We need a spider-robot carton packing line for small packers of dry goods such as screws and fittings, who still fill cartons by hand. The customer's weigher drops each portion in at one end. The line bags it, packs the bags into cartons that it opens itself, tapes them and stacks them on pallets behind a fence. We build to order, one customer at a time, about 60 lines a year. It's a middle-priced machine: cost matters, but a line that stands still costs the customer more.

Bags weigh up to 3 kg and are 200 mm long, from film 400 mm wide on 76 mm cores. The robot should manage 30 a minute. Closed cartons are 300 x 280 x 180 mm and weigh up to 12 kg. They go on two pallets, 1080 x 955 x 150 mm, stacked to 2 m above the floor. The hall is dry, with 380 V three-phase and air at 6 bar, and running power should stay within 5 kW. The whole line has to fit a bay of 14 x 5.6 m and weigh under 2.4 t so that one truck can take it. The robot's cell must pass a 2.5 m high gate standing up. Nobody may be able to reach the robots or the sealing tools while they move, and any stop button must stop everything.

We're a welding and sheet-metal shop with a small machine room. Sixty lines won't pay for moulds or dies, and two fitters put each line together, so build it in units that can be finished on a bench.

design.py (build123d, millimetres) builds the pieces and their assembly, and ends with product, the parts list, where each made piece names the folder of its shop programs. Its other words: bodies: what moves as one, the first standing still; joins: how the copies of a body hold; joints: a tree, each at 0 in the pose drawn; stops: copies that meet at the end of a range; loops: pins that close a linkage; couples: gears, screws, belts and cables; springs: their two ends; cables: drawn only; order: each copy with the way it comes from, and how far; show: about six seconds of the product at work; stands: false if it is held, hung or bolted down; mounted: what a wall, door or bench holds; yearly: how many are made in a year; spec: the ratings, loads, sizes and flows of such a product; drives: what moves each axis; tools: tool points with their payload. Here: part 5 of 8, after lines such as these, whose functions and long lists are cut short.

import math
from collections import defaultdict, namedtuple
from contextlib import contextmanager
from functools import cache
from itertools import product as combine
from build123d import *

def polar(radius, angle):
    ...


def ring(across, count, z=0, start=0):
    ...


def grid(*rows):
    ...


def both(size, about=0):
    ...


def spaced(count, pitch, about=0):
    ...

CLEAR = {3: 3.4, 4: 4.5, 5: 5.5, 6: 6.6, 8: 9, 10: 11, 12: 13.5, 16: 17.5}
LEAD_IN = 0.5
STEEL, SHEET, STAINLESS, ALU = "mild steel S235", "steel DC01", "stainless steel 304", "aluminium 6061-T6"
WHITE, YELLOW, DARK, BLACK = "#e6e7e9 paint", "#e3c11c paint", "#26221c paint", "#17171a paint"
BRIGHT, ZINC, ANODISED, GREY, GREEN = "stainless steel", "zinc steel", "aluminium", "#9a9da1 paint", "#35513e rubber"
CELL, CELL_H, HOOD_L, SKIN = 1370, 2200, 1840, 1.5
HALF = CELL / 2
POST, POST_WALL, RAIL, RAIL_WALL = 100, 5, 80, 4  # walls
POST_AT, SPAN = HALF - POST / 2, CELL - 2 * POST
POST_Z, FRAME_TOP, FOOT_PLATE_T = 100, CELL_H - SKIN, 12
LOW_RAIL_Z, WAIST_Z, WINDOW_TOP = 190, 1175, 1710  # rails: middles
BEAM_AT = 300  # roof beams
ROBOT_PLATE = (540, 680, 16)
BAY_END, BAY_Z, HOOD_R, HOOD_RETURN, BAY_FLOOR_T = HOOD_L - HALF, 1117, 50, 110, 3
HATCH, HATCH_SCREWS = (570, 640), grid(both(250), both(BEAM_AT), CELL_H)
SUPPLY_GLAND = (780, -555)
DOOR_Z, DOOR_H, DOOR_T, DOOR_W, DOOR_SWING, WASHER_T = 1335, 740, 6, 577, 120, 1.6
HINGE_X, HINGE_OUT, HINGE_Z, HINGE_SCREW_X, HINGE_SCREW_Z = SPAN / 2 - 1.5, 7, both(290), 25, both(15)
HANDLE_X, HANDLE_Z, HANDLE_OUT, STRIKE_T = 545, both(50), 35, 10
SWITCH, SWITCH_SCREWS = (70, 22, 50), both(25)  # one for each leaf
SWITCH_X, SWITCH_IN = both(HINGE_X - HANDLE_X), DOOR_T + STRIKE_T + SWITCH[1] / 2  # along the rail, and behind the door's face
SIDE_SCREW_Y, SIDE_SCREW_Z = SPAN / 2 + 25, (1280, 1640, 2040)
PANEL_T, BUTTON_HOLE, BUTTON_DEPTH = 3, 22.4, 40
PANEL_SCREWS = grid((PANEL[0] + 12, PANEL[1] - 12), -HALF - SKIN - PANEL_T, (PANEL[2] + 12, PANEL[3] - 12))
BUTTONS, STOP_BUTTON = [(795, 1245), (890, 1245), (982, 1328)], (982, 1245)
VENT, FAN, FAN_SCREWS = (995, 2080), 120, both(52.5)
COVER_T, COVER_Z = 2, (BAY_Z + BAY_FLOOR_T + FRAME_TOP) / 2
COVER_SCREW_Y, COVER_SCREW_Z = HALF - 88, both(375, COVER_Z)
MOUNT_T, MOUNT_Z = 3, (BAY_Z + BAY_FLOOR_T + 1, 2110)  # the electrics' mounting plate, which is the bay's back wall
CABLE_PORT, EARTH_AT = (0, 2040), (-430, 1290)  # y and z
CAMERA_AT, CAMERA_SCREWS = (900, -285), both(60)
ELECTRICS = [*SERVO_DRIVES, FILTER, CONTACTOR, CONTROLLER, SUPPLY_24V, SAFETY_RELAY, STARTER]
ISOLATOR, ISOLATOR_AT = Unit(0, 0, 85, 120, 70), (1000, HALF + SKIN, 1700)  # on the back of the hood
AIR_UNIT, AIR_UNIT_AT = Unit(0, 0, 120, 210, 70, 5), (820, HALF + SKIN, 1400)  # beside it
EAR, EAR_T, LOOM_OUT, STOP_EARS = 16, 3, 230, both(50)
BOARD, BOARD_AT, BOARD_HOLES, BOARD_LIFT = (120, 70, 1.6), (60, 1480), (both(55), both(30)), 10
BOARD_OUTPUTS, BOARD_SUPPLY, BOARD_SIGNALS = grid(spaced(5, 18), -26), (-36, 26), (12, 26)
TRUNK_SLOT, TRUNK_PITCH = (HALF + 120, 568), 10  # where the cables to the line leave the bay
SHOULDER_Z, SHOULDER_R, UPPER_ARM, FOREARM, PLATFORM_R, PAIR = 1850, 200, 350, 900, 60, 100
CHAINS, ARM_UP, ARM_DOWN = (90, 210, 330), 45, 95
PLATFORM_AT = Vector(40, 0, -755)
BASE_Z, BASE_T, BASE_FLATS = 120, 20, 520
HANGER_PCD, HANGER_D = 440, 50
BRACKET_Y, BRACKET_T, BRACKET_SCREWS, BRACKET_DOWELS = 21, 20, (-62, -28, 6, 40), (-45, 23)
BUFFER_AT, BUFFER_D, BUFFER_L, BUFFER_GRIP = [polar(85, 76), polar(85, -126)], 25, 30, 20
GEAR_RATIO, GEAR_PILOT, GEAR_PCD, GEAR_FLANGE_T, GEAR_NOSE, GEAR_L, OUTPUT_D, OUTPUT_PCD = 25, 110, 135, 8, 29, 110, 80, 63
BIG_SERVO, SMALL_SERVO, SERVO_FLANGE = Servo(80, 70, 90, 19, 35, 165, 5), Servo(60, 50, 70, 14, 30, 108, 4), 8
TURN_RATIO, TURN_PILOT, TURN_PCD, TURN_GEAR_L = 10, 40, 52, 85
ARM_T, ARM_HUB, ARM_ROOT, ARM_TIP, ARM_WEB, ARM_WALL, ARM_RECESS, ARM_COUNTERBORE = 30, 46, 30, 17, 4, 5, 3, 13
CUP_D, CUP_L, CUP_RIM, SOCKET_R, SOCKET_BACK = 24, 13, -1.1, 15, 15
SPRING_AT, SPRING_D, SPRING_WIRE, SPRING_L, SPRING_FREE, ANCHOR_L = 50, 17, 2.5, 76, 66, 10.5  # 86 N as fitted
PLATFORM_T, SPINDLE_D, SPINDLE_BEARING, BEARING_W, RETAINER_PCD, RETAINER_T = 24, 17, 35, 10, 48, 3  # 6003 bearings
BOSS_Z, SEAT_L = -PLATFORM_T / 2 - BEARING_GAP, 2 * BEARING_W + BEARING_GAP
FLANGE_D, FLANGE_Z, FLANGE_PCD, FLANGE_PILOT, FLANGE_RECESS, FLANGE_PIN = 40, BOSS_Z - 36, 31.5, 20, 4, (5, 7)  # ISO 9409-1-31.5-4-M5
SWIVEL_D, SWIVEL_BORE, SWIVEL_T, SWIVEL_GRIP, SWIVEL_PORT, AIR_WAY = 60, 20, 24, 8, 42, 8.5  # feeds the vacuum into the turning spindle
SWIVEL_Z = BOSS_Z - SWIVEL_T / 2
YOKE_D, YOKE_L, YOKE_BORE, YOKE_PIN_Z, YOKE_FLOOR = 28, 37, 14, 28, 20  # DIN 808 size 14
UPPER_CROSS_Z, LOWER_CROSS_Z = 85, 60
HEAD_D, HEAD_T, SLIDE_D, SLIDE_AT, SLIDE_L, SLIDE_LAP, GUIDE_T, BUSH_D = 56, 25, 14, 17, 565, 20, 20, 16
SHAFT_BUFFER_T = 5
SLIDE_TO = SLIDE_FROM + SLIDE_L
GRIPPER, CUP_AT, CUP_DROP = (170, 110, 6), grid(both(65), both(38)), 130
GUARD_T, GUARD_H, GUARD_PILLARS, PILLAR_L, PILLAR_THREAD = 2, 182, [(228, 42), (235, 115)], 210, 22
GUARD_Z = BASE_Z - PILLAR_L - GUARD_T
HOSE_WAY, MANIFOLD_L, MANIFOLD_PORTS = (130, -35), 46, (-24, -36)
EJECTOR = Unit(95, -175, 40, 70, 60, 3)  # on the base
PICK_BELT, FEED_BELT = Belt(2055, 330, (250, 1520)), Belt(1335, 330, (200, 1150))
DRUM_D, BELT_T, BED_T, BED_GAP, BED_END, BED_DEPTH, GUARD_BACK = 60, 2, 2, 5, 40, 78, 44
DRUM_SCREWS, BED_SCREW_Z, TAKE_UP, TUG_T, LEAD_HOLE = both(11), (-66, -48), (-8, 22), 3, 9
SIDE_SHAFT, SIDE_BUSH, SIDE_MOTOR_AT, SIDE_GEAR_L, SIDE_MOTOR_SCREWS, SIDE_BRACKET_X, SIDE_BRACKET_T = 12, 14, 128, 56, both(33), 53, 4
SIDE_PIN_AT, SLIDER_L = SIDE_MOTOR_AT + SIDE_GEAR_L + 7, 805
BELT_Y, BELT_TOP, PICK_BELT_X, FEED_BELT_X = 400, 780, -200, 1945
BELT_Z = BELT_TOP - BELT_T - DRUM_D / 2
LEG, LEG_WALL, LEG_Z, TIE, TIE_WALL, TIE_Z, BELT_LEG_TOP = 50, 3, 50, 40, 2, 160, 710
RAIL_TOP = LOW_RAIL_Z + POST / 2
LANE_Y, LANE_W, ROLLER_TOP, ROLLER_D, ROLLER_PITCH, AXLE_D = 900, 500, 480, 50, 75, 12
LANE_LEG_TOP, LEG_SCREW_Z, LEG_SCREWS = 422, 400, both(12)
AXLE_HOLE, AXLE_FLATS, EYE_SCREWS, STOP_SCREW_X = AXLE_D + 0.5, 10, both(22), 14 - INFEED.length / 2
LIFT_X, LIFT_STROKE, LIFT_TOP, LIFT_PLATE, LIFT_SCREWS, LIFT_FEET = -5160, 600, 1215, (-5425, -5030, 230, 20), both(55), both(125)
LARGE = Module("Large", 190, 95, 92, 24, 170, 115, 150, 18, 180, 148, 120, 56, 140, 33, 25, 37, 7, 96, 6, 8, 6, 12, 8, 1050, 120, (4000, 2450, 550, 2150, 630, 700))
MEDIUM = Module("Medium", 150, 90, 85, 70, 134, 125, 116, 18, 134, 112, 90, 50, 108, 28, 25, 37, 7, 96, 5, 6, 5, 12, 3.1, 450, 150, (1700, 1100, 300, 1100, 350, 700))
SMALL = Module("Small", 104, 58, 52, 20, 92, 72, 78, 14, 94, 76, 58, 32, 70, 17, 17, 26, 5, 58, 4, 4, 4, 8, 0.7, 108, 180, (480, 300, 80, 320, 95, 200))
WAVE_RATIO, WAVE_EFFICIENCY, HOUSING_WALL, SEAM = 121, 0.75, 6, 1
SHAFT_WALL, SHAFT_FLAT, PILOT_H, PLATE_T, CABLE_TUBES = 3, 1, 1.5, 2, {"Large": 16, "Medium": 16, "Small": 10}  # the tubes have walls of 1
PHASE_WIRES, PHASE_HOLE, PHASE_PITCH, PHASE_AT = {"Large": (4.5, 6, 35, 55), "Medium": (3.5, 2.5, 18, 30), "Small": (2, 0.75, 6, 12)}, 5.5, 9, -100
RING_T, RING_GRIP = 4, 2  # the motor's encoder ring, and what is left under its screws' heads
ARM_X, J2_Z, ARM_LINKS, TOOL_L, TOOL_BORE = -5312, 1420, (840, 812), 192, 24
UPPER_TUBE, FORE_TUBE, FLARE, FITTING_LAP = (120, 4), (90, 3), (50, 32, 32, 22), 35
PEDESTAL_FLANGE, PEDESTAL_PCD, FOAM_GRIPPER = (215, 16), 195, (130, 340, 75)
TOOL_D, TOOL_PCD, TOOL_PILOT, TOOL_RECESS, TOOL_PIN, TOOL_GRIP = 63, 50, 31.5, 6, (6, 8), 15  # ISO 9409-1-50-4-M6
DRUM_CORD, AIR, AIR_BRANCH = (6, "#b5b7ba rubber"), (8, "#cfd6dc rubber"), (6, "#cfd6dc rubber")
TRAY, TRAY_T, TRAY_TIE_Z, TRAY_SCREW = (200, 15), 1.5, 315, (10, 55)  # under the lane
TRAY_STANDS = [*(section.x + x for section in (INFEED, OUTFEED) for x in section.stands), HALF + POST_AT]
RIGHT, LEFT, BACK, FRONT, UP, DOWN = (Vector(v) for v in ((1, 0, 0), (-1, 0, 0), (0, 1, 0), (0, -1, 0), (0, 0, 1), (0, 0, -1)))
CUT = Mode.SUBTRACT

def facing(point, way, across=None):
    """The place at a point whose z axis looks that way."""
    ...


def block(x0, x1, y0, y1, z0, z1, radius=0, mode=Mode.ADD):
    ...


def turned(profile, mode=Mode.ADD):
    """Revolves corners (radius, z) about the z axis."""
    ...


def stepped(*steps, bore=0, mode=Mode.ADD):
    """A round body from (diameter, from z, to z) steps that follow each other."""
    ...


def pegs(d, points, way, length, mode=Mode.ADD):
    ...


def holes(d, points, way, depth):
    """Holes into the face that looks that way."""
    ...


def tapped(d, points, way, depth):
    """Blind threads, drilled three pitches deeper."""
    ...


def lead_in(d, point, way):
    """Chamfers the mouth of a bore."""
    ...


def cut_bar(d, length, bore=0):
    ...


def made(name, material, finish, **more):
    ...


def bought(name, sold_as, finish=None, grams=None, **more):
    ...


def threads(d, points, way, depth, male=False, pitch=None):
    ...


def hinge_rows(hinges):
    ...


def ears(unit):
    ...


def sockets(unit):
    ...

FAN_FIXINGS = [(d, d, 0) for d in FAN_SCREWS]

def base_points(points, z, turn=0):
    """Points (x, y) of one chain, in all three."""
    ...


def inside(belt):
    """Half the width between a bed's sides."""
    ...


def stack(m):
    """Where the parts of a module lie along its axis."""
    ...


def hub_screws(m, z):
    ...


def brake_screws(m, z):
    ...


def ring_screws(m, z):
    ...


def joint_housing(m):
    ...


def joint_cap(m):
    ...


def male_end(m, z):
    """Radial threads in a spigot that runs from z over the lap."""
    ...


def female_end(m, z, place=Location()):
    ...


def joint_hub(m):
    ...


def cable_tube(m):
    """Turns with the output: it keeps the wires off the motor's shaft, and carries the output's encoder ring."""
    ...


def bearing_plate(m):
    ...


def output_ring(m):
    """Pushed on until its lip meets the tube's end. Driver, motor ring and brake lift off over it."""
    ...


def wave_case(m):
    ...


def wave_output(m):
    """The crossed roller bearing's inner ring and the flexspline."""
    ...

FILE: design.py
def wave_generator(m):
    z = stack(m)
    with BuildPart() as wave:
        stepped((m.shaft + 8, z.face + 2, z.gear - 16), (m.output - 5.2, z.gear - 16, z.gear - 4.1), (m.shaft + 8, z.gear - 4.1, z.gear + 1))
        stepped((m.shaft - 2 * SHAFT_WALL, z.face, z.gear - 15), (m.shaft, z.gear - 15, z.gear + 1), mode=CUT)
        for y in both(m.shaft / 2 + 0.02):
            block(*both(0.3 * m.shaft), *both(SHAFT_FLAT, y), z.gear - 15, z.gear)  # two flats take the torque
    return wave.part


def rotor_shaft(m):
    z, seat, bore = stack(m), m.shaft + 0.012, m.shaft / 2 - SHAFT_WALL
    with BuildPart() as shaft:
        turned([(bore, z.gear - 14), (seat / 2 - LEAD_IN, z.gear - 14), (seat / 2, z.gear - 13), (seat / 2, z.gear + 1), (m.shaft / 2 + 4, z.gear + 1), (m.shaft / 2 + 4, z.stator_end),
                (m.shaft / 2 + 1.2, z.stator_end), (m.shaft / 2 + 1.2, z.wall), (seat / 2, z.wall), (seat / 2, z.end - 1), (seat / 2 - LEAD_IN, z.end), (bore, z.end)])
        for y in both(m.shaft / 2):
            block(*both(m.shaft / 2), *both(SHAFT_FLAT, y), z.gear - 14, z.gear, mode=CUT)
    return shaft.part


def frameless_stator(m):
    z = stack(m)
    with BuildPart() as stator:
        stepped((m.stator, z.stator, z.stator_end), bore=0.66 * m.stator + 1)
        holes(0.08 * m.stator, ring(0.82 * m.stator, 12, z.stator), DOWN, 2)
    return stator.part


def frameless_rotor(m):
    z = stack(m)
    with BuildPart() as rotor:
        stepped((0.66 * m.stator, z.stator, z.stator_end), bore=m.shaft + 8.06)
    return rotor.part


def bearing_ring(m, outer):
    middle = m.shaft + 0.32 * (m.bearing - m.shaft)
    return cut_bar(m.bearing, m.width, middle + 0.2) if outer else cut_bar(middle, m.width, m.shaft)


def brake_case(m):
    z = stack(m)
    with BuildPart() as case:
        stepped((m.brake, z.back_wall, z.brake_end), bore=m.shaft + 7)
        stepped((m.brake - 19, z.back_wall + 3, z.back_wall + 7), (m.shaft + 17, z.back_wall + 7, z.brake_end), mode=CUT)
        holes(CLEAR[3 if m is SMALL else 4], brake_screws(m, z.brake_end), UP, z.brake_end - z.back_wall)
    return case.part


def brake_disc(m):
    z = stack(m)
    with BuildPart() as disc:
        stepped((m.shaft + 3, z.wall + m.width, z.back_wall + 3.1), (m.brake - 20, z.back_wall + 3.1, z.back_wall + 6.9), (m.shaft + 16, z.back_wall + 6.9, z.encoder), bore=m.shaft - 0.03)
        holes(3, ring_screws(m, z.encoder), UP, 7)  # for the encoder ring, and for a puller
    return disc.part


def encoder_ring(m):
    with BuildPart() as magnet:
        stepped((m.shaft + 18, 0, RING_T), bore=m.shaft + 0.06)
        holes(CLEAR[3], ring_screws(m, RING_T), UP, RING_T)
        holes(6.2, ring_screws(m, RING_T), UP, RING_T - RING_GRIP)
    return magnet.part


def joint_driver(m):
    z, screw = stack(m), 3 if m is SMALL else 4
    with BuildPart() as driver:
        stepped((m.brake, z.driver, z.driver + 1.6), bore=m.shaft)
        pegs(screw + 3, brake_screws(m, z.brake_end), UP, z.driver - z.brake_end)
        with Locations((0, 0, z.driver + 4.1)), PolarLocations(m.brake / 2 - 9, 3, 60):
            Box(9, 0.25 * m.brake, 5)  # the plugs for bus, motor and brake
        holes(CLEAR[screw], brake_screws(m, z.driver + 1.6), UP, 10)
    return driver.part


def module_list(m):
    """Enters the pieces of one size of module in the parts list."""
    z, (case, output, wave, stator, rotor, brake) = stack(m), m.grams
    gear, motor = f"strain wave reducer {m.flange}, {WAVE_RATIO}:1, hollow, with crossed roller bearing and lip seal", f"frameless servo motor {m.stator}, 48 V, {m.torque} N m"
    holding, (_, _, rated, peak) = f"spring-applied holding brake {m.brake}, 24 V", PHASE_WIRES[m.name]
    made(f"{m.name} housing", "aluminium A356", "#dcdcde paint")
    made(f"{m.name} cap", "PA12", "#ececee plastic")
    made(f"{m.name} hub", "aluminium 7075-T6", ANODISED)
    made(f"{m.name} shaft", "alloy steel 42CrMo4", "steel")
    bought(f"{m.name} wave case", gear, "steel", case)
    bought(f"{m.name} wave output", gear, "steel", output, threads=threads(m.bolt, hub_screws(m, z.face), DOWN, 2 * m.bolt + 2))
    bought(f"{m.name} wave generator", gear, "steel", wave)
    bought(f"{m.name} stator", motor, "copper", stator)
    bought(f"{m.name} rotor", motor, "blackened steel", rotor)
    made(f"{m.name} cable tube", STAINLESS, BRIGHT)
    if m is not MEDIUM:  # its shaft is as thick as the large module's, and takes the same parts
        bought(f"{m.name} bearing outer", f"BEARING {6803 if m is SMALL else 6805}")
        bought(f"{m.name} bearing inner", f"BEARING {6803 if m is SMALL else 6805}")
        bought(f"{m.name} brake", holding, ZINC, 0.8 * brake)
        bought(f"{m.name} brake disc", holding, "blackened steel", 0.2 * brake, threads=threads(3, ring_screws(m, z.encoder), UP, 7))
        bought(f"{m.name} driver", f"round servo driver board {m.brake}, 48 V, {rated} A rated, {peak} A peak, EtherCAT, with two encoder heads, 24 V brake output and fused bus outlet", "#1c6b35 plastic", 0.8 * m.brake)
        bought(f"{m.name} encoder", f"magnetic ring for a 19-bit absolute encoder, on a flange with three screw holes, bore {m.shaft}", "black plastic", 20)
        bought(f"{m.name} output ring", f"magnetic ring {m.shaft - 1} for a 17-bit absolute output encoder, on a push-on spring clip hub, bore {CABLE_TUBES[m.name]}", "black plastic", 6)


for module in (LARGE, MEDIUM, SMALL):
    module_list(module)


def make_large_housing():
    return joint_housing(LARGE)


def make_large_cap():
    return joint_cap(LARGE)


def make_large_hub():
    return joint_hub(LARGE)


def make_large_shaft():
    return rotor_shaft(LARGE)


def make_large_wave_case():
    return wave_case(LARGE)


def make_large_wave_output():
    return wave_output(LARGE)


def make_large_wave_generator():
    return wave_generator(LARGE)


def make_large_stator():
    return frameless_stator(LARGE)


def make_large_rotor():
    return frameless_rotor(LARGE)


def make_large_bearing_outer():
    return bearing_ring(LARGE, True)


def make_large_bearing_inner():
    return bearing_ring(LARGE, False)


def make_large_brake():
    return brake_case(LARGE)


def make_large_brake_disc():
    return brake_disc(LARGE)


def make_large_encoder():
    return encoder_ring(LARGE)


def make_large_driver():
    return joint_driver(LARGE)


def make_large_cable_tube():
    return cable_tube(LARGE)


def make_large_output_ring():
    return output_ring(LARGE)


def make_medium_housing():
    return joint_housing(MEDIUM)


def make_medium_cap():
    return joint_cap(MEDIUM)


def make_medium_hub():
    return joint_hub(MEDIUM)


def make_medium_shaft():
    return rotor_shaft(MEDIUM)


def make_medium_wave_case():
    return wave_case(MEDIUM)


def make_medium_wave_output():
    return wave_output(MEDIUM)


def make_medium_wave_generator():
    return wave_generator(MEDIUM)


def make_medium_stator():
    return frameless_stator(MEDIUM)


def make_medium_rotor():
    return frameless_rotor(MEDIUM)


def make_medium_cable_tube():
    return cable_tube(MEDIUM)


def make_small_housing():
    return joint_housing(SMALL)


def make_small_cap():
    return joint_cap(SMALL)


def make_small_hub():
    return joint_hub(SMALL)


def make_small_shaft():
    return rotor_shaft(SMALL)


def make_small_wave_case():
    return wave_case(SMALL)


def make_small_wave_output():
    return wave_output(SMALL)


def make_small_wave_generator():
    return wave_generator(SMALL)


def make_small_stator():
    return frameless_stator(SMALL)


def make_small_rotor():
    return frameless_rotor(SMALL)


def make_small_bearing_outer():
    return bearing_ring(SMALL, True)


def make_small_bearing_inner():
    return bearing_ring(SMALL, False)


def make_small_brake():
    return brake_case(SMALL)


def make_small_brake_disc():
    return brake_disc(SMALL)


def make_small_encoder():
    return encoder_ring(SMALL)


def make_small_driver():
    return joint_driver(SMALL)


def make_small_cable_tube():
    return cable_tube(SMALL)


def make_small_output_ring():
    return output_ring(SMALL)


@made("Bearing plate", STAINLESS, BRIGHT)
def make_bearing_plate():
    return bearing_plate(LARGE)


@made("Small bearing plate", STAINLESS, BRIGHT)
def make_small_bearing_plate():
    return bearing_plate(SMALL)


def tube_fitting(m, tube, flare, male=True):
    """z = 0 is the seam with the module; the flare runs up to the tube, which is glued over the spigot."""
    (d, wall), r, hub = tube, m.branch / 2, m.hub / 2
    spigot, start = d / 2 - wall - 0.05, 0 if male else m.lap
    outside = [(r, 0), (r, start + 6), (d / 2, start + flare), (spigot, start + flare), (spigot, start + flare + FITTING_LAP - 1), (spigot - 1, start + flare + FITTING_LAP)]
    bore = min(spigot - 5, hub - 2 * m.pins - 8)
    with BuildPart() as fitting:
        if male:
            turned([(bore, -m.lap), (hub - 1, -m.lap), (hub, 1 - m.lap), (hub, 0), *outside, (bore, start + flare + FITTING_LAP)])
            male_end(m, -m.lap)
        else:
            turned([(hub + 0.03, m.lap), (hub + 0.03, LEAD_IN), (hub + LEAD_IN, 0), *outside, (bore, start + flare + FITTING_LAP), (bore, m.lap)])
            female_end(m, 0)
    return fitting.part


UPPER_L = ARM_LINKS[0] - LARGE.mouth - MEDIUM.mouth - FLARE[0] - FLARE[1]
FORE_L = ARM_LINKS[1] - MEDIUM.front - MEDIUM.lap - SMALL.mouth - FLARE[2] - FLARE[3]


@made("Upper root", ALU, BLACK)
def make_upper_root():
    return tube_fitting(LARGE, UPPER_TUBE, FLARE[0])


@made("Upper head", ALU, BLACK)
def make_upper_head():
    return tube_fitting(MEDIUM, UPPER_TUBE, FLARE[1])


@made("Fore root", ALU, BLACK)
def make_fore_root():
    return tube_fitting(MEDIUM, FORE_TUBE, FLARE[2], male=False)


@made("Fore head", ALU, BLACK)
def make_fore_head():
    return tube_fitting(SMALL, FORE_TUBE, FLARE[3])


@made("Upper tube", ALU, BLACK)
def make_upper_tube():
    return cut_bar(UPPER_TUBE[0], UPPER_L, UPPER_TUBE[0] - 2 * UPPER_TUBE[1])


@made("Fore tube", ALU, BLACK)
def make_fore_tube():
    return cut_bar(FORE_TUBE[0], FORE_L, FORE_TUBE[0] - 2 * FORE_TUBE[1])


PEDESTAL_L = J2_Z - LARGE.front - LIFT_TOP - LIFT_PLATE[3]


@made("Pedestal", ALU, "#a9abae paint")
def make_pedestal():
    m, (across, t) = LARGE, PEDESTAL_FLANGE
    with BuildPart() as pedestal:
        turned([(m.hub / 2 + LEAD_IN, 0), (m.branch / 2, 0), (m.branch / 2, PEDESTAL_L - t, 3), (across / 2, PEDESTAL_L - t), (across / 2, PEDESTAL_L), (m.hub / 2 - 5, PEDESTAL_L),
                (m.hub / 2 - 5, m.lap), (m.hub / 2 + 0.03, m.lap), (m.hub / 2 + 0.03, LEAD_IN)])
        female_end(m, 0)
        holes(CLEAR[8], ring(PEDESTAL_PCD, 6, PEDESTAL_L, 30), UP, t)
        holes(6, ring(PEDESTAL_PCD, 2, PEDESTAL_L), UP, t)
    return pedestal.part


@made("Tool adapter", ALU, "#e8e8e6 paint")
def make_tool_adapter():
    m = SMALL
    with BuildPart() as adapter:
        turned([(m.hub / 2 + LEAD_IN, 0), (m.branch / 2, 0), (m.branch / 2, 55), (35, 70), (35, TOOL_L - 8), (TOOL_D / 2, TOOL_L - 8), (TOOL_D / 2, TOOL_L),
                (TOOL_BORE / 2, TOOL_L), (TOOL_BORE / 2, m.lap), (m.hub / 2 + 0.03, m.lap), (m.hub / 2 + 0.03, LEAD_IN)])
        holes(TOOL_PILOT, [(0, 0, TOOL_L)], UP, TOOL_RECESS)
        lead_in(TOOL_PILOT, (0, 0, TOOL_L), UP)
        holes(TOOL_PIN[0], [(0, TOOL_PCD / 2, TOOL_L)], UP, TOOL_PIN[1])
        female_end(m, 0)
        tapped(6, ring(TOOL_PCD, 4, TOOL_L, 45), UP, 14)
    return adapter.part


@bought("Foam gripper", "electric vacuum area gripper 340 x 130 with foam mat and 48 V 100 W pump", "#6f7178 paint", 2300)
def make_foam_gripper():
    width, length, height = FOAM_GRIPPER
    with BuildPart() as gripper:
        block(-45, 45, -60, 60, 0, 12, 6)
        block(*both(width / 2), *both(length / 2), 12, height - 25, 5)
        block(*both(width / 2 - 5), *both(length / 2 - 5), height - 25, height - 20)
        block(*both(width / 2), *both(length / 2), height - 20, height, 10)
        for y in both(115):
            block(-35, 35, *both(35, y), -14, 12, 4)
        pegs(TOOL_PILOT - 0.03, [(0, 0, 0)], DOWN, TOOL_RECESS - 1)
        holes(TOOL_PIN[0], [(TOOL_PCD / 2, 0, 0)], DOWN, 14)
        holes(CLEAR[6], ring(TOOL_PCD, 4, 0, 45), DOWN, TOOL_GRIP)
        holes(12, ring(TOOL_PCD, 4, height, 45), UP, height - TOOL_GRIP)
        holes(14, grid(both(45), spaced(8, 40), height), UP, 20)
    return gripper.part


# ---- Placing: each call sets copies down and notes their body, joins and step of assembly
PLACES, BODIES = defaultdict(list), defaultdict(list, frame=[])
JOINS, JOINTS, STOPS, LOOPS, COUPLES, DRIVES, SPRINGS, CABLES, TOOLS, FLOWS, ANCHORED = ([] for _ in range(11))
STATIONS, BENCHES, LEADS = [Location()], [[]], {}
STANDARDS = {"Cap screw": "ISO4762 M", "Button screw": "ISO7380 M", "Tapping screw": "TAPPING ", "Dowel": "ISO2338 "}


@contextmanager
def station(place):
    """Inside, places, points and ways are measured from this place."""
    STATIONS.append(STATIONS[-1] * place)
    yield
    STATIONS.pop()


def point(*p):
    return [round(v, 4) for v in (STATIONS[-1] * Pos(*p)).position]


def heading(way):
    return [round(v, 6) for v in (STATIONS[-1] * Pos(way)).position - STATIONS[-1].position]


def travel(way):
    return round(length) if (length := Vector(way).length) > 2 else 60


def step(names, way):
    """One step of the order: from one way, or along a list of moves from its place outward."""
    BENCHES[-1].append({"put": list(names), **({"path": [heading(m) for m in way]} if isinstance(way, list) else {"in_place": way} if isinstance(way, str) else {"from": heading(Vector(way).normalized()), "travel": travel(way)})})


@contextmanager
def bench(name, way):
    """What is put inside is built aside, and comes in as one."""
    BENCHES.append([])
    yield
    steps = BENCHES.pop()
    BENCHES[-1].append({"group": name, "steps": steps})
    step(["@" + name], way)


def put(piece, place=Location(), way=UP, body="frame", **joins):
    PLACES[piece].append(STATIONS[-1] * place)
    name = f"{piece}-{len(PLACES[piece])}"
    BODIES[body].append(name)
    JOINS.extend([name, other, kind] for kind, others in joins.items() for other in ([others] if isinstance(others, str) else others))
    if way is not None:
        step([name], way)
    return name


def put_all(piece, places, way=UP, body="frame", **joins):
    names = [put(piece, place, None, body, **joins) for place in places]
    step(names, way)
    return names


def put_unit(parts, place, way):
    """The parts of one bought unit, as (piece, body), in one step."""
    names = [put(piece, place, None, body) for piece, body in parts]
    step(names, way)
    return names


def fasten(kind, d, length, points, way, body="frame", then=(), **joins):
    """In a closed room, then gives the rest of the way out."""
    piece = f"{kind} {'M' * STANDARDS[kind].endswith('M')}{d}x{length}"
    bought(piece, f"{STANDARDS[kind]}{d}x{length}")
    return put_all(piece, [facing(p, way) for p in points], [way, *then] if then else way, body, **joins)


def cap_screws(*args, **more):
    return fasten("Cap screw", *args, **more)


def button_screws(*args, **more):
    return fasten("Button screw", *args, **more)


def tapping_screws(points, way, body="frame"):
    return fasten("Tapping screw", 4.2, 16, points, way, body)


def pull_dowels(d, length, points, way, body="frame", **joins):
    return put_all(f"Pull dowel {d}x{length}", [facing(p, way) for p in points], way, body, **joins)


def rivet_nuts(d, points, way, *hosts, kind="Rivet"):
    """Sets them into one copy, or each into the nearest upright of these kinds."""
    def holder(p):
        uprights = [(f"{piece}-{k}", place.position) for piece in hosts for k, place in enumerate(PLACES.get(piece, ()), 1)]
        return min(uprights, key=lambda upright: math.dist(tuple(upright[1])[:2], point(*p)[:2]))[0] if uprights else hosts[0]

    step([put(f"{kind} nut M{d}", facing(p, way), None, crimp=holder(p)) for p in points], Vector(way) * 20)


def long_nuts(*args):
    """For walls of 4 and 5."""
    rivet_nuts(*args, kind="Long rivet")


def bush(at, way, host, piece="Cable bush"):
    put(piece, facing(at, way, BACK if piece == "Port bush" else None), Vector(way) * 20, press=host)  # its rib snaps in


def earth_stud(name, at, way, host):
    put("Earth stud", facing(at, way), Vector(way) * 25, weld=host)
    lead(f"{name} earth", Vector(at) + way * 20, way * 40)


def joint(name, kind, on, moves, at, axis, span=None, **more):
    JOINTS.append({"name": name, "type": kind, "on": on, "moves": moves, "at": point(*at), "axis": heading(axis), **({"range": span} if span else {}), **more})


def drive(name, by, rated, peak, speed, brake=False):
    DRIVES.append({"joint": name, "by": list(by), "rated": rated, "peak": peak, "speed": speed, "brake": brake})

def via(body, *at):
    """A corner of a cable's course, fixed to a body."""
    return body, Vector(point(*at))


def lead(name, at, way, body="frame"):
    """Notes a socket, and the straight piece of cable that leaves it that way."""
    LEADS[name] = [via(body, *at), via(body, *(Vector(at) + way))]


def tip(name):
    return LEADS[name][-1][1]


def cable(kind, *course):
    """Lays a cable through leads and corners, which are rounded; None keeps a coordinate of the corner before."""
    (d, finish), corners = kind, []
    for part in course:
        if isinstance(part, str):
            corners += LEADS[part][::-1] if corners else LEADS[part]
        else:
            corners.append(part if isinstance(part[0], str) else ("frame", Vector(*(tuple(corners[-1][1])[k] if v is None else v for k, v in enumerate(part)))))
    corners = [c for c, before in zip(corners, [None, *corners]) if not before or (c[1] - before[1]).length > 1]
    through = []
    for (body_a, a), (body_b, b) in zip(corners, corners[1:]):
        way, bend = (b - a).normalized(), min(6 * d, 0.45 * (b - a).length)
        through += [[body_a, a + way * bend if through else a, way], [body_b, b if b is corners[-1][1] else b - way * bend, way]]
    CABLES.append({"d": d, "finish": finish, "through": [[body, [round(v, 2) for v in at], [round(v, 4) for v in way]] for body, at, way in through]})


def copies(name, piece):
    return [place * piece for place in PLACES[name]]


def lying(start, way):
    """The place of a tube that runs from start that way, its own y axis up."""
    return facing(start, way, UP.cross(way))


def panel_part(piece, at, way, t, name=None):
    copy = put(piece, facing(at, way), way)
    lead(name or copy, Vector(at) - way * BUTTON_DEPTH, way * -60)
    put("Panel nut", facing(Vector(at) - way * t, -way), -way)


def plug_in(name, unit, out=50):
    for k, at in enumerate(sockets(unit)):
        lead(f"{name}.{k}", at, UP * out)


def stop_station(name, screw):
    """On the plane z = 0 of the station, over rivet nuts that are there; y is up."""
    put("Stop station")
    button_screws(6, screw, grid(0, STOP_EARS, EAR_T), UP)
    lead(name, (0, -38, 30), FRONT * 50)


def photo_eye(name, host, reach):
    rivet_nuts(5, grid(EYE_SCREWS, 0, 0), UP, host)
    put("Photo eye")
    button_screws(5, 16, grid(EYE_SCREWS, 0, EAR_T), UP)
    lead(name, (0, 12, 16), BACK * reach)


def isolator(name, reach):
    put("Isolator")
    tapping_screws(ears(ISOLATOR), UP)
    for side, y in zip(("load", "supply"), both(10)):
        lead(f"{name} {side}", (0, y, 10), DOWN * reach)


def mount(piece, unit, out=50, way=UP, driver=UP, sheet=None, thick=False):
    """Screws a cased unit onto the plane z = 0 of the station; a sheet gets rivet nuts."""
    with station(Pos(unit.y, unit.z)):
        if sheet:
            (long_nuts if thick else rivet_nuts)(5, [(x, y, 0) for x, y, _ in ears(unit)], UP, sheet)
        plug_in(put(piece, way=way), unit, out)
        button_screws(5, 16, ears(unit), driver)


def cell_frame():
    """Posts, rails and hood are MIG welded, then coated. Gives the low side rails."""
    turns, posts, low, top = (0, 90, 180, 270), [], [], []
    for piece, x, turn in (("Left post", -POST_AT, 0), ("Right post", POST_AT, 0), ("Left post", -POST_AT, 180), ("Right post", POST_AT, 180)):
        with station(Rot(Z=turn) * Pos(x, -POST_AT, POST_Z)):
            posts.append(put(piece))
            put("Foot plate", Pos(Z=-FOOT_PLATE_T), FRONT, weld=posts[-1])
    for k, turn in enumerate(turns):
        with station(Rot(Z=turn)):
            ends = [posts[k], posts[(k + 1) % 4]]
            low.append(put("Main rail", lying((-SPAN / 2, -POST_AT, LOW_RAIL_Z), RIGHT), FRONT, weld=ends))
            put("Side rail", facing((-SPAN / 2, -POST_AT, WAIST_Z), RIGHT, DOWN if k % 2 else BACK), FRONT, weld=ends)
            top.append(put("Main rail", lying((-SPAN / 2, -POST_AT, FRAME_TOP - POST / 2), RIGHT), FRONT, weld=ends))
    beams = [put("Side rail", facing((-SPAN / 2, y, FRAME_TOP - RAIL / 2), RIGHT, UP), weld=top[1::2]) for y in both(BEAM_AT)]
    put("Robot plate", Pos(Z=FRAME_TOP - RAIL - ROBOT_PLATE[2]), DOWN, weld=beams)
    sides = [put("Hood front", way=FRONT, weld=[*posts[:2], top[0]]), put("Hood back", way=BACK, weld=[*posts[2:], top[2]])]
    put("Hood end", way=LEFT, weld=[posts[0], posts[3], top[3]])
    earth_stud("cell", (HALF + 330, EARTH_AT[0], BAY_Z + BAY_FLOOR_T), UP, put("Bay floor", way=DOWN, weld=[*sides, *posts[1:3]]))
    put("Roof", weld=[*top, *sides])
    return low[3], low[1]


def cell_feet():
    spots = grid(both(POST_AT), both(POST_AT))
    put_all("Foot nut", [Pos(*p, POST_Z - FOOT_PLATE_T - 18) for p in spots], DOWN)
    ANCHORED.extend(put_all("Machine foot", [Pos(*p, 0) for p in spots], DOWN))


def cell_electrics():
    long_nuts(6, grid(HALF, both(SIDE_SCREW_Y), SIDE_SCREW_Z), RIGHT, "Left post", "Right post")
    with bench("mounting plate", [RIGHT * 40, UP * 20, RIGHT * 100]):
        plate = put("Mounting plate")
        earth_stud("plate", (HALF + MOUNT_T, *EARTH_AT), RIGHT, plate)
    button_screws(6, 20, grid(HALF + MOUNT_T, both(SIDE_SCREW_Y), SIDE_SCREW_Z), RIGHT)
    bush((HALF + MOUNT_T, *CABLE_PORT), RIGHT, plate, "Port bush")
    bush((*TRUNK_SLOT, BAY_Z + BAY_FLOOR_T), UP, "Bay floor-1", "Port bush")
    for x, _, z in (ISOLATOR_AT, AIR_UNIT_AT):
        bush((x, HALF, z), FRONT, "Hood back-1")
    with station(facing((HALF + MOUNT_T, 0, 0), RIGHT, BACK)):
        for piece, unit in zip(["Shoulder drive"] * 4 + ["Mains filter", "Contactor", "Controller", "Power supply", "Safety relay", "Line starter"], ELECTRICS):
            mount(piece, unit, LOOM_OUT - unit.depth, sheet=plate)
        with station(Pos(*BOARD_AT)):
            put_all("Board pillar", [Pos(*p) for p in grid(*BOARD_HOLES)])
            put("Output board", Pos(Z=BOARD_LIFT))
            cap_screws(3, 8, grid(*BOARD_HOLES, BOARD_LIFT + BOARD[2]), UP)
            for k, spot in enumerate([*BOARD_OUTPUTS, BOARD_SUPPLY, BOARD_SIGNALS]):
                lead(f"board.{k}", (*spot, BOARD_LIFT + BOARD[2]), UP * (LOOM_OUT - BOARD_LIFT - BOARD[2]))
    with station(Pos(*CAMERA_AT, BAY_Z + BAY_FLOOR_T)):
        rivet_nuts(5, grid(CAMERA_SCREWS, 0, 0), UP, "Bay floor-1")
        lead(put("Camera"), (0, 0, 110), UP * 60)
        button_screws(5, 16, grid(CAMERA_SCREWS, 0, 4), UP)
    with station(facing((VENT[0], -HALF, VENT[1]), BACK, UP)):
        lead(put("Fan", way=[UP * 200, BACK * 400]), (-FAN / 2, 0, 12), LEFT * 40)
        button_screws(4, 16, [(x, y, -SKIN) for x, y, _ in FAN_FIXINGS], DOWN)
    panel_part("Cable gland", (*SUPPLY_GLAND, CELL_H), UP, SKIN)
    with station(facing(ISOLATOR_AT, BACK, LEFT)):
        isolator("isolator", 110)
    with station(facing(AIR_UNIT_AT, BACK, LEFT)):
        plug_in(put("Air unit"), AIR_UNIT)
        tapping_screws(ears(AIR_UNIT), UP)
        for side, y in zip(("coils", "outlet"), both(10)):
            lead(f"air {side}", (0, y, 10), DOWN * 80)
    with bench("operator panel", FRONT):
        put("Operator panel")
        for piece, (x, z) in zip(["Push button"] * 3 + ["Stop button"], [*BUTTONS, STOP_BUTTON]):
            panel_part(piece, (x, -HALF - SKIN - PANEL_T, z), FRONT, PANEL_T)
    tapping_screws(PANEL_SCREWS, FRONT)
    for y, hood in zip(both(COVER_SCREW_Y), ("Hood front-1", "Hood back-1")):
        rivet_nuts(5, grid(BAY_END, y, COVER_SCREW_Z), RIGHT, hood)
    with bench("bay cover", RIGHT):
        half = put("Bay cover", Pos(Z=COVER_Z) * Rot(X=180))
        put("Bay cover", Pos(Z=COVER_Z), BACK, weld=half)
        earth_stud("cover", (BAY_END, *EARTH_AT), LEFT, half)
    button_screws(5, 16, grid(BAY_END + COVER_T, both(COVER_SCREW_Y), COVER_SCREW_Z), RIGHT)


def pane_screws(screws, length, points, way, body="frame"):
    put_all("Wide washer", [facing(p, way) for p in points], way, body)
    return screws(6, length, [way * WASHER_T + p for p in points], way, body)


def door_switch():
    switch = put("Door switch")
    cap_screws(5, 20, grid(SWITCH_SCREWS, 0, 4), UP * 80)
    lead(switch, (0, SWITCH[1] / 2, SWITCH[2] / 2), BACK * 40)
    return switch


def guard_door(name, pane, levels, screw, switch, post):
    """Hangs a door on rivet nuts that are there."""
    with bench(name, FRONT):
        put(pane, body=name)
        hinges = [put_unit([("Hinge leaf", "frame"), ("Hinge wing", name)], Pos(Z=z), FRONT) for z in levels]
        pane_screws(button_screws, 16, grid(HINGE_SCREW_X, HINGE_OUT + DOOR_T, hinge_rows(levels)), BACK, name)
        put("Door handle", way=FRONT, body=name)
        strike = put("Door strike", way=BACK, body=name)
        cap_screws(6, 25, grid(HANDLE_X, HINGE_OUT - 10, HANDLE_Z), FRONT, name)
    button_screws(6, screw, grid(-HINGE_SCREW_X, 2, hinge_rows(levels)), FRONT)
    joint(name, "hinge", "frame", name, (0, 0, 0), DOWN, [0, DOOR_SWING], holds_by="hand")  # shut, the switch's magnet holds it
    STOPS.extend([{"joint": name, "at": 0, "between": [strike, switch]}, {"joint": name, "at": DOOR_SWING, "between": [hinges[0][1], post]}])


def cell_guards():
    for k, y in enumerate(both(BEAM_AT), 5):
        long_nuts(5, [(x, y, FRAME_TOP) for x, row, _ in HATCH_SCREWS if row == y], UP, f"Side rail-{k}")
    put("Roof hatch")
    button_screws(5, 16, HATCH_SCREWS, UP)
    long_nuts(6, grid(-HALF, both(SIDE_SCREW_Y), SIDE_SCREW_Z[:2]), LEFT, "Left post", "Right post")
    put("Side pane", way=LEFT)
    pane_screws(cap_screws, 25, grid(-HALF - DOOR_T, both(SIDE_SCREW_Y), SIDE_SCREW_Z[:2]), LEFT)
    for n, (side, turn) in enumerate((("front", 0), ("back", 180)), 1):
        for hand, flip, x in zip(("left", "right"), (0, 180), SWITCH_X):
            with station(Rot(Z=turn) * Pos(x, SWITCH_IN - HALF, WAIST_Z + RAIL / 2)):
                long_nuts(5, grid(SWITCH_SCREWS, 0, 0), UP, f"Side rail-{2 * n - 1}")
                switch = door_switch()
            with station(Rot(Z=turn) * Pos(Z=DOOR_Z) * Rot(Y=flip) * Pos(-HINGE_X, -HALF - HINGE_OUT)):
                long_nuts(6, grid(-HINGE_SCREW_X, HINGE_OUT, hinge_rows(HINGE_Z)), FRONT, "Left post", "Right post")
                guard_door(f"{side} {hand} door", "Door", HINGE_Z, 20, switch, f"{hand.title()} post-{n}")


def chain_pose(chain, platform=PLATFORM_AT):
    """The arm's angle below level, and the rods' way from elbow to platform, in the chain's own axes."""
    reach = (Rot(Z=-chain) * Pos(platform)).position + Vector(PLATFORM_R - SHOULDER_R, 0, 0)
    flat = math.hypot(reach.X, reach.Z)
    angle = math.degrees(math.atan2(-reach.Z, reach.X) - math.acos((reach.length ** 2 + UPPER_ARM ** 2 - FOREARM ** 2) / (2 * UPPER_ARM * flat)))
    out, down = polar(UPPER_ARM, angle)
    return angle, Vector(SHOULDER_R + out, 0, -down), (reach - Vector(out, 0, -down)).normalized()


def geared_servo(name, kind, servo, length, on, moves, ratio, angle=0):
    """A reducer on z = 0 with its output toward -z, and the motor behind it. Gives the output and the motor's two parts."""
    rotor = f"{name} rotor"
    case, output, sun = put(f"{kind} gear case", way=None, body=on), put(f"{kind} gear output", Rot(Z=angle), None, moves), put(f"{kind} gear input", way=None, body=rotor)
    step([case, output, sun], UP)
    motor = put_unit([(f"{kind} motor", on), (f"{kind} rotor", rotor)], Pos(Z=length), UP)
    JOINS.append([motor[1], sun, "press"])  # gripped by the reducer's clamp hub
    cap_screws(servo.screw, 4 * servo.screw, ring(servo.pcd, 4, length + SERVO_FLANGE, 45), UP, on)
    cap = length + servo.length - 0.35 * servo.frame
    lead(f"{name} power", (0, servo.frame / 2 + 12, cap - 22), BACK * 50)
    lead(f"{name} encoder", (0, servo.frame / 2 + 8, cap + 10), BACK * 75)
    joint(rotor, "hinge", on, rotor, (0, 0, length), UP)
    COUPLES.append({"follows": rotor, "drive": name, "ratio": ratio, "between": [sun, output], "unit": True})
    return output, motor


def cross_pin(place, yoke, shaft, body):
    with station(place):
        fasten("Dowel", 5, YOKE_D, [(-YOKE_D / 2, 0, YOKE_PIN_Z)], RIGHT, body, press=[yoke, shaft])


def delta_drives():
    """The base with its four drives and the upper arms, on the bench."""
    base = put("Delta base", Pos(Z=BASE_Z))
    for k, chain in enumerate(CHAINS, 1):
        name, arm, (angle, _, _) = f"shoulder {k}", f"arm {k}", chain_pose(chain)
        with station(Rot(Z=chain) * Pos(X=SHOULDER_R)):
            middle, back = BRACKET_Y + BRACKET_T / 2, BRACKET_Y + BRACKET_T
            bracket = put("Drive bracket", facing((0, back, 0), FRONT, RIGHT), DOWN)
            pull_dowels(6, 20, grid(BRACKET_DOWELS, middle, BASE_Z - 10), UP, press=[base, bracket])
            cap_screws(8, 35, grid(BRACKET_SCREWS, middle, BASE_Z + BASE_T), UP)
            put_all("Arm buffer", [facing((x, BRACKET_Y, z), FRONT) for x, z in BUFFER_AT], FRONT)
            cap_screws(8, 35, [(x, BRACKET_Y - BUFFER_GRIP, z) for x, z in BUFFER_AT], FRONT)
            with station(facing((0, back, 0), BACK, LEFT)):
                output, motor = geared_servo(name, "Shoulder", BIG_SERVO, GEAR_L, "frame", arm, GEAR_RATIO, 180 + angle)
                cap_screws(5, 20, ring(GEAR_PCD, 8, GEAR_FLANGE_T, 22.5), UP)
            with station(Rot(Y=angle)):
                with station(facing((0, 0, 0), FRONT, RIGHT)):
                    with bench(arm, UP):
                        link = put("Upper arm", body=arm)
                        bar = put("Crossbar", Pos(X=UPPER_ARM), UP, arm, press=link)
                        fasten("Dowel", 5, 28, [(UPPER_ARM, -14, 0)], BACK, arm, press=[link, bar])
                        for way in (UP, DOWN):
                            put("Ball stud", facing(Vector(UPPER_ARM, 0, 0) + way * PAIR / 2, way), way, arm)
                    pull_dowels(6, 20, [(OUTPUT_PCD / 2, 0, ARM_RECESS - ARM_T / 2 - 7)], UP, arm, press=[link, output])
                    cap_screws(6, 25, ring(OUTPUT_PCD, 6, ARM_T / 2 - ARM_COUNTERBORE, 30), UP, arm)
            joint(name, "hinge", "frame", arm, (0, 0, 0), BACK, [round(-ARM_UP - angle, 1), round(ARM_DOWN - angle, 1)])
            drive(name, motor, 55, 150, 720, brake=True)
    with station(Pos(Z=BASE_Z + BASE_T)):
        output, motor = geared_servo("tool turn", "Turn", SMALL_SERVO, TURN_GEAR_L, "frame", "turn shaft", TURN_RATIO)
        cap_screws(5, 30, ring(TURN_PCD, 4, -BASE_T, 45), DOWN)
        joint("tool turn", "hinge", "frame", "turn shaft", (0, 0, 0), UP, [-360, 360])
        drive("tool turn", motor, 10, 20, 1500)  # the drive limits the peak to what the shaft bears
        mount("Ejector", EJECTOR, 35)
        bush(base_points([HOSE_WAY], 0)[2], UP, base)
    put_all("Guard pillar", [Pos(p) for p in base_points(GUARD_PILLARS, GUARD_Z + GUARD_T, 60)], DOWN)
    cap_screws(6, 40, base_points(GUARD_PILLARS, BASE_Z + BASE_T, 60), UP)
    put_all("Hanger", [Pos(p) for p in ring(HANGER_PCD, 3, BASE_Z + BASE_T, 30)])
    return output


def delta_wrist(gear_output):
    """Platform, spindle and telescopic shaft, which are hung on the turn reducer as one."""
    top, foot = Vector(0, 0, UPPER_CROSS_Z), PLATFORM_AT + UP * LOWER_CROSS_Z
    way, length = (foot - top).normalized(), (foot - top).length
    upper, lower, tilted = facing(top, way, BACK), facing(foot, -way, BACK), BACK.cross(way)
    rods, bushes = ([Pos(p) for p in ring(2 * SLIDE_AT, 2, start=start)] for start in (45, 135))

    def guide(place, body):
        with bench(f"{body} guide", way), station(place * Pos(Z=SLIDE_TO - GUIDE_T)):
            name = put("Shaft guide", body=body)
            put_all("Slide bush", bushes, UP, body, press=name)
        return name

    def buffers(place, tubes):
        return [put("Shaft buffer", place * spot, way * SLIDE_L, "upper shaft", press=tube) for spot, tube in zip(rods, tubes)]

    with bench("wrist", DOWN):
        upper_head = put("Shaft head", upper, way, "upper shaft")
        upper_rods = put_all("Slide rod", [upper * p for p in rods], way, "upper shaft", glue=upper_head)
        head_buffers = buffers(upper * Pos(Z=YOKE_L + HEAD_T), upper_rods)
        lower_guide = guide(lower, "lower shaft")
        end_buffers = buffers(upper * Pos(Z=SLIDE_TO - GUIDE_T - SHAFT_BUFFER_T), upper_rods)
        upper_guide = guide(upper, "upper shaft")
        JOINS.extend([rod, upper_guide, "glue"] for rod in upper_rods)
        lower_rods = put_all("Slide rod", [lower * p for p in rods], way, "lower shaft", glue=lower_guide)
        lower_head = put("Shaft head", lower, way, "lower shaft", glue=lower_rods)
        yokes = {}
        for half, place, head, outer, body, side in (("upper", upper, upper_head, Pos(top), "turn shaft", -1), ("lower", lower, lower_head, facing(foot, DOWN, RIGHT), "tool", 1)):
            parts = [put("Joint yoke", place, None, f"{half} shaft"), put("Joint cross", place, None, f"{half} cross"), put("Joint yoke", outer, None, body)]
            step(parts, way * side)
            cross_pin(place, parts[0], head, f"{half} shaft")
            yokes[half] = outer, parts[2]
        with bench("platform", DOWN), station(Pos(PLATFORM_AT)):
            platform, floor, bearing = put("Platform", body="platform"), PLATFORM_T / 2 - SEAT_L, [("Spindle bearing outer", "platform"), ("Spindle bearing inner", "tool")]
            rings = [put_unit(bearing, Pos(Z=floor), UP)]
            put("Inner spacer", Pos(Z=floor + BEARING_W), UP, "tool")
            rings.append(put_unit(bearing, Pos(Z=floor + SEAT_L - BEARING_W), UP))
            JOINS.extend([outer, platform, "press"] for outer, _ in rings)
            put("Bearing retainer", Pos(Z=PLATFORM_T / 2), UP, "platform")
            button_screws(4, 16, ring(RETAINER_PCD, 3, PLATFORM_T / 2 + RETAINER_T, CHAINS[0]), UP, "platform")
            put("Air swivel", Pos(Z=SWIVEL_Z), DOWN, "platform")
            cap_screws(4, 16, ring(RETAINER_PCD, 3, SWIVEL_Z + SWIVEL_T / 2 - SWIVEL_GRIP, CHAINS[0]), DOWN, "platform")
            lead("swivel", (0, 8 - SWIVEL_PORT, SWIVEL_Z), FRONT * 90, "platform")
            spindle = put("Spindle", way=DOWN, body="tool", press=[inner for _, inner in rings])
            put("Spindle nut", Pos(Z=PLATFORM_T / 2), UP, "tool")
            for chain, side in combine(CHAINS, (FRONT, BACK)):
                with station(Rot(Z=chain)):
                    put("Ball stud", facing(RIGHT * PLATFORM_R + side * PAIR / 2, side), side, "platform")
        cross_pin(*yokes["lower"], spindle, "tool")
    cross_pin(*yokes["upper"], gear_output, "turn shaft")
    shortest, longest = SLIDE_TO + YOKE_L + HEAD_T + SHAFT_BUFFER_T - length, 2 * (SLIDE_TO - GUIDE_T) - SHAFT_BUFFER_T - length
    joint("upper cross", "hinge", "turn shaft", "upper cross", top, BACK, both(45))
    joint("upper fork", "hinge", "upper cross", "upper shaft", top, tilted, both(45))
    joint("telescope", "slide", "upper shaft", "lower shaft", (top + foot) / 2, way, [round(shortest, 2), round(longest, 2)])
    joint("lower fork", "hinge", "lower shaft", "lower cross", foot, tilted, both(45))
    STOPS.extend([{"joint": "telescope", "at": round(shortest, 2), "between": [head_buffers[0], lower_guide]}, {"joint": "telescope", "at": round(longest, 2), "between": [end_buffers[0], lower_guide]}])
    LOOPS.extend({"between": ["lower cross", "tool"], "at": point(*(foot + BACK * y)), "axis": heading(BACK)} for y in both(10.5))


def delta_forearms():
    """Six rods, snapped onto their balls, and the springs that hold them there."""
    for k, chain in enumerate(CHAINS, 1):
        _, elbow, way = chain_pose(chain)
        with station(Rot(Z=chain)):
            tips = []
            for letter, side in (("a", FRONT), ("b", BACK)):
                rod, ball, out = f"rod {k}{letter}", elbow + side * PAIR / 2, (side - way * side.dot(way)).normalized()
                with bench(rod, out), station(facing(ball, out, way)):
                    tube = put("Forearm tube", facing((0, 0, 0), RIGHT), body=rod)
                    for end in (Location(), Pos(X=FOREARM) * Rot(Z=180)):
                        with station(end):
                            socket = put("Socket", way=LEFT, body=rod, glue=tube)
                            put("Socket cup", way=DOWN, body=rod, press=socket)
                            put("Spring anchor", facing((SPRING_AT, 0, CUP_RIM), DOWN, BACK), DOWN, rod)
                            tips.append((rod, point(SPRING_AT, 0, CUP_RIM - ANCHOR_L)))
                joint(f"elbow {k}{letter}", "ball", f"arm {k}", rod, ball, side, {"tilt": both(42), "lean": both(42), "turn": both(70)})
                if rod == "rod 1a":
                    joint("platform", "ball", rod, "platform", ball + way * FOREARM, side, {"tilt": both(42), "lean": both(42), "turn": both(70)})
                else:
                    LOOPS.append({"type": "ball", "between": [rod, "platform"], "at": point(*(ball + way * FOREARM)), "axis": heading(side)})
        for (rod_a, a), (rod_b, b) in zip(tips[:2], tips[2:]):
            run, middle = (Vector(b) - Vector(a)).normalized(), (Vector(a) + Vector(b)) / 2
            ends = [list(middle + run * s) for s in both(SPRING_L / 2)]
            outward = (Rot(Z=chain) * Pos(way.cross(BACK))).position
            spring = put("Rod spring", STATIONS[-1].inverse() * facing(ends[0], run, outward), outward * 40, rod_a)
            SPRINGS.append({"copy": spring, "from": [rod_a, ends[0]], "to": [rod_b, ends[1]]})
    joint("spindle", "hinge", "platform", "tool", PLATFORM_AT, UP)
    with station(Pos(PLATFORM_AT)):  # the vacuum's way from the swivel's port to the manifold
        FLOWS.append({"of": "air", "bar": 0.7, "in": point(0, -SWIVEL_D / 2, SWIVEL_Z), "out": point(0, 0, FLANGE_Z + FLANGE_RECESS + 12), "bore": 5})


def delta_robot():
    with bench("delta", DOWN):
        gear_output = delta_drives()
    cap_screws(16, 150, ring(HANGER_PCD, 3, BASE_Z, 30), DOWN)
    delta_wrist(gear_output)
    put_all("Drive guard", [Rot(Z=chain + 60) * Pos(Z=GUARD_Z) for chain in CHAINS], DOWN)
    button_screws(6, 12, base_points(GUARD_PILLARS, GUARD_Z, 60), DOWN)
    delta_forearms()
    with station(Pos(PLATFORM_AT + UP * (FLANGE_Z - GRIPPER[2]))):
        put("Vacuum manifold", Pos(Z=GRIPPER[2] + FLANGE_RECESS), DOWN, "tool")
        with bench("gripper plate", DOWN):
            plate = put("Gripper plate", body="tool")
            pull_dowels(FLANGE_PIN[0], 12, [(FLANGE_PCD / 2, 0, 0)], UP, "tool", press=plate)
        button_screws(5, 16, ring(FLANGE_PCD, 4, 0, 45), DOWN, "tool")
        put_all("Suction cup", [Pos(x, y) * Rot(Z=180 * (x > 0)) for x, y in CUP_AT], DOWN, "tool")
        put_all("Cup nut", [Pos(*p, GRIPPER[2]) for p in CUP_AT], UP * 20, "tool")
        for x, y in CUP_AT:
            out, z = math.copysign(1, y), MANIFOLD_PORTS[x < 0] + GRIPPER[2] + FLANGE_RECESS
            cable(AIR_BRANCH, via("tool", 0, 6 * out, z), via("tool", 0, 30 * out, z), via("tool", x - math.copysign(40, x), y, -18), via("tool", x - math.copysign(16, x), y, -18))
        TOOLS.append({"on": plate, "at": point(0, 0, -CUP_DROP), "payload_kg": 3})


def belt_loop(name, kind, size, belt, drum, way, on):
    """Idler, its adjusters and the belt, in a bed that has its driving drum."""
    tail, side = f"{name} idler", inside(belt) + BED_T
    idler = put_unit([(f"{size} idler axle", on), (f"{size} idler shell", tail)], facing((belt.length, 0, 0), BACK, RIGHT), way)
    for out in (FRONT, BACK):
        put("Belt tug", facing((belt.length, out.Y * side, 0), out, RIGHT), [out * 8, RIGHT * 300], on)
        button_screws(8, 16, [(belt.length, out.Y * (side + TUG_T), 0)], out, on)
    band = put(f"{kind} belt", way="wound", body=on)
    joint(name, "hinge", on, f"{name} drum", (0, 0, 0), FRONT)
    joint(tail, "hinge", on, tail, (belt.length, 0, 0), FRONT)
    COUPLES.append({"follows": tail, "drive": name, "between": [idler[1], drum], "belt": band})


def belt_drive(name, bed, size, belt, rated, speed):
    """Drum motor, idler and belt, in a bed that is there."""
    side = inside(belt) + BED_T
    motor = put_unit([(f"{size} drum stator", "frame"), (f"{size} drum shell", f"{name} drum")], facing((0, 0, 0), BACK, RIGHT), UP * 90)
    for out in (FRONT, BACK):
        button_screws(6, 12, grid(DRUM_SCREWS, out.Y * side, 0), out)
    belt_loop(name, bed.split()[0], size, belt, motor[1], UP * 90, "frame")
    drive(name, motor, rated, 2 * rated, speed)
    put("Lead grommet", facing(BACK * side, BACK), BACK * 20, press=bed)
    lead(name, BACK * inside(belt), BACK * 24)


def downward():
    """In a side belt's station: the place of its drum, with z down."""
    return facing((0, 0, 0), min((BACK, FRONT), key=lambda side: heading(side)[2]), RIGHT)


def side_bed(kind, belt, way, on="frame", **joins):
    bed = put(f"{kind} bed", way=way, body=on, **joins)
    for x in spaced(belt.length // SLIDER_L, SLIDER_L + 2, belt.length / 2):
        put("Belt slider", Pos(X=x), UP * 40, on, weld=bed)
    with station(downward()):
        put("Motor bracket", body=on, weld=bed)
    return bed


def side_drive(name, bed, belt, on="frame"):
    """The drum is pinned to a shaft that runs in two bushes, and so is the gear motor's hollow shaft."""
    head = f"{name} drum"
    with station(downward()):
        for out in (UP, DOWN):
            put("Drum bush", facing(out * inside(belt), -out), out * -20, on, press=bed)
        drum, shaft = put("Side drum", way=LEFT * 80, body=head), put("Drum shaft", way=UP * 200, body=head)
        fasten("Dowel", 5, 28, [(14, 0, 0)], LEFT * 80, head, press=[drum, shaft])
        with station(Pos(Z=SIDE_MOTOR_AT)):
            motor = put_unit([("Side motor", on), ("Side motor hub", head)], Location(), UP * 80)
            button_screws(5, 16, grid(0, SIDE_MOTOR_SCREWS, 6), UP, on)
            lead(name, (155, 0, SIDE_GEAR_L / 2 + 3), RIGHT * 25, on)
        fasten("Dowel", 5, 28, [(14, 0, SIDE_PIN_AT)], LEFT * 30, head, press=[motor[1], shaft])
    belt_loop(name, bed.split()[0], "Side", belt, drum, RIGHT * 300, on)
    drive(name, motor, 4, 8, 640)


def stand(leg_piece, tie_piece, half, heights=(TIE_Z,), on=None, plugged=True):
    """Two legs across y, welded to their ties, or onto a rail of the cell."""
    places = [Rot(Z=turn) * Pos(0, LEG / 2 - half, RAIL_TOP if on else LEG_Z) for turn in (0, 180)]
    legs = put_all(leg_piece, places, **({"weld": on} if on else {}))
    for z in heights:
        put(tie_piece, lying((0, LEG - half, z), BACK), RIGHT, weld=legs)
    if tie_piece == "Lane tie" and point(0, 0, 0)[0] in TRAY_STANDS:
        put("Lane tie", lying((0, LEG - half, TRAY_TIE_Z), BACK), RIGHT, weld=legs)
    for leg, y in zip(legs, both(half - LEG / 2) if plugged and "lane" in leg_piece.lower() else ()):
        put("Post plug", Pos(0, y, LANE_LEG_TOP), press=leg)
    return legs


def feet(legs):
    places = [PLACES[leg.rpartition("-")[0]][int(leg.rpartition("-")[2]) - 1] for leg in legs]
    names = [put("Tube foot", STATIONS[-1].inverse() * place * Pos(Z=-LEG_Z), None, press=leg) for leg, place in zip(legs, places)]
    step(names, DOWN)
    ANCHORED.extend(names)


def cell_legs(rails):
    """The legs of belt and lane that stand on the cell's low rails."""
    for x, rail in zip(both(POST_AT, HALF), rails):
        with station(Pos(x, BELT_Y)):
            stand("Short belt leg", "Belt tie", inside(PICK_BELT), (600,), rail)
        with station(Pos(x, LANE_Y)):
            stand("Short lane leg", "Lane tie", LANE_W / 2, (), rail)


def pick_belts():
    with station(Pos(FEED_BELT_X, BELT_Y)):
        for x in FEED_BELT.stands:
            with station(Pos(X=x)):
                feet(stand("Belt leg", "Belt tie", inside(FEED_BELT), (TIE_Z, 640)))
    for kind, belt, x, way in (("Pick", PICK_BELT, PICK_BELT_X, [UP * 80, LEFT * 2300]), ("Feed", FEED_BELT, FEED_BELT_X, UP * 100)):
        with station(Pos(x, BELT_Y, BELT_Z)):
            for out in (FRONT, BACK):
                rivet_nuts(6, grid(belt.stands, out.Y * inside(belt), BED_SCREW_Z), out, "Belt leg", "Short belt leg")
            with bench(f"{kind.lower()} conveyor", way):
                belt_drive(f"{kind.lower()} belt", put(f"{kind} bed"), "Wide", belt, 6, 950)
            for out in (FRONT, BACK):
                button_screws(6, 16, grid(belt.stands, out.Y * (inside(belt) + BED_T), BED_SCREW_Z), out * 25)
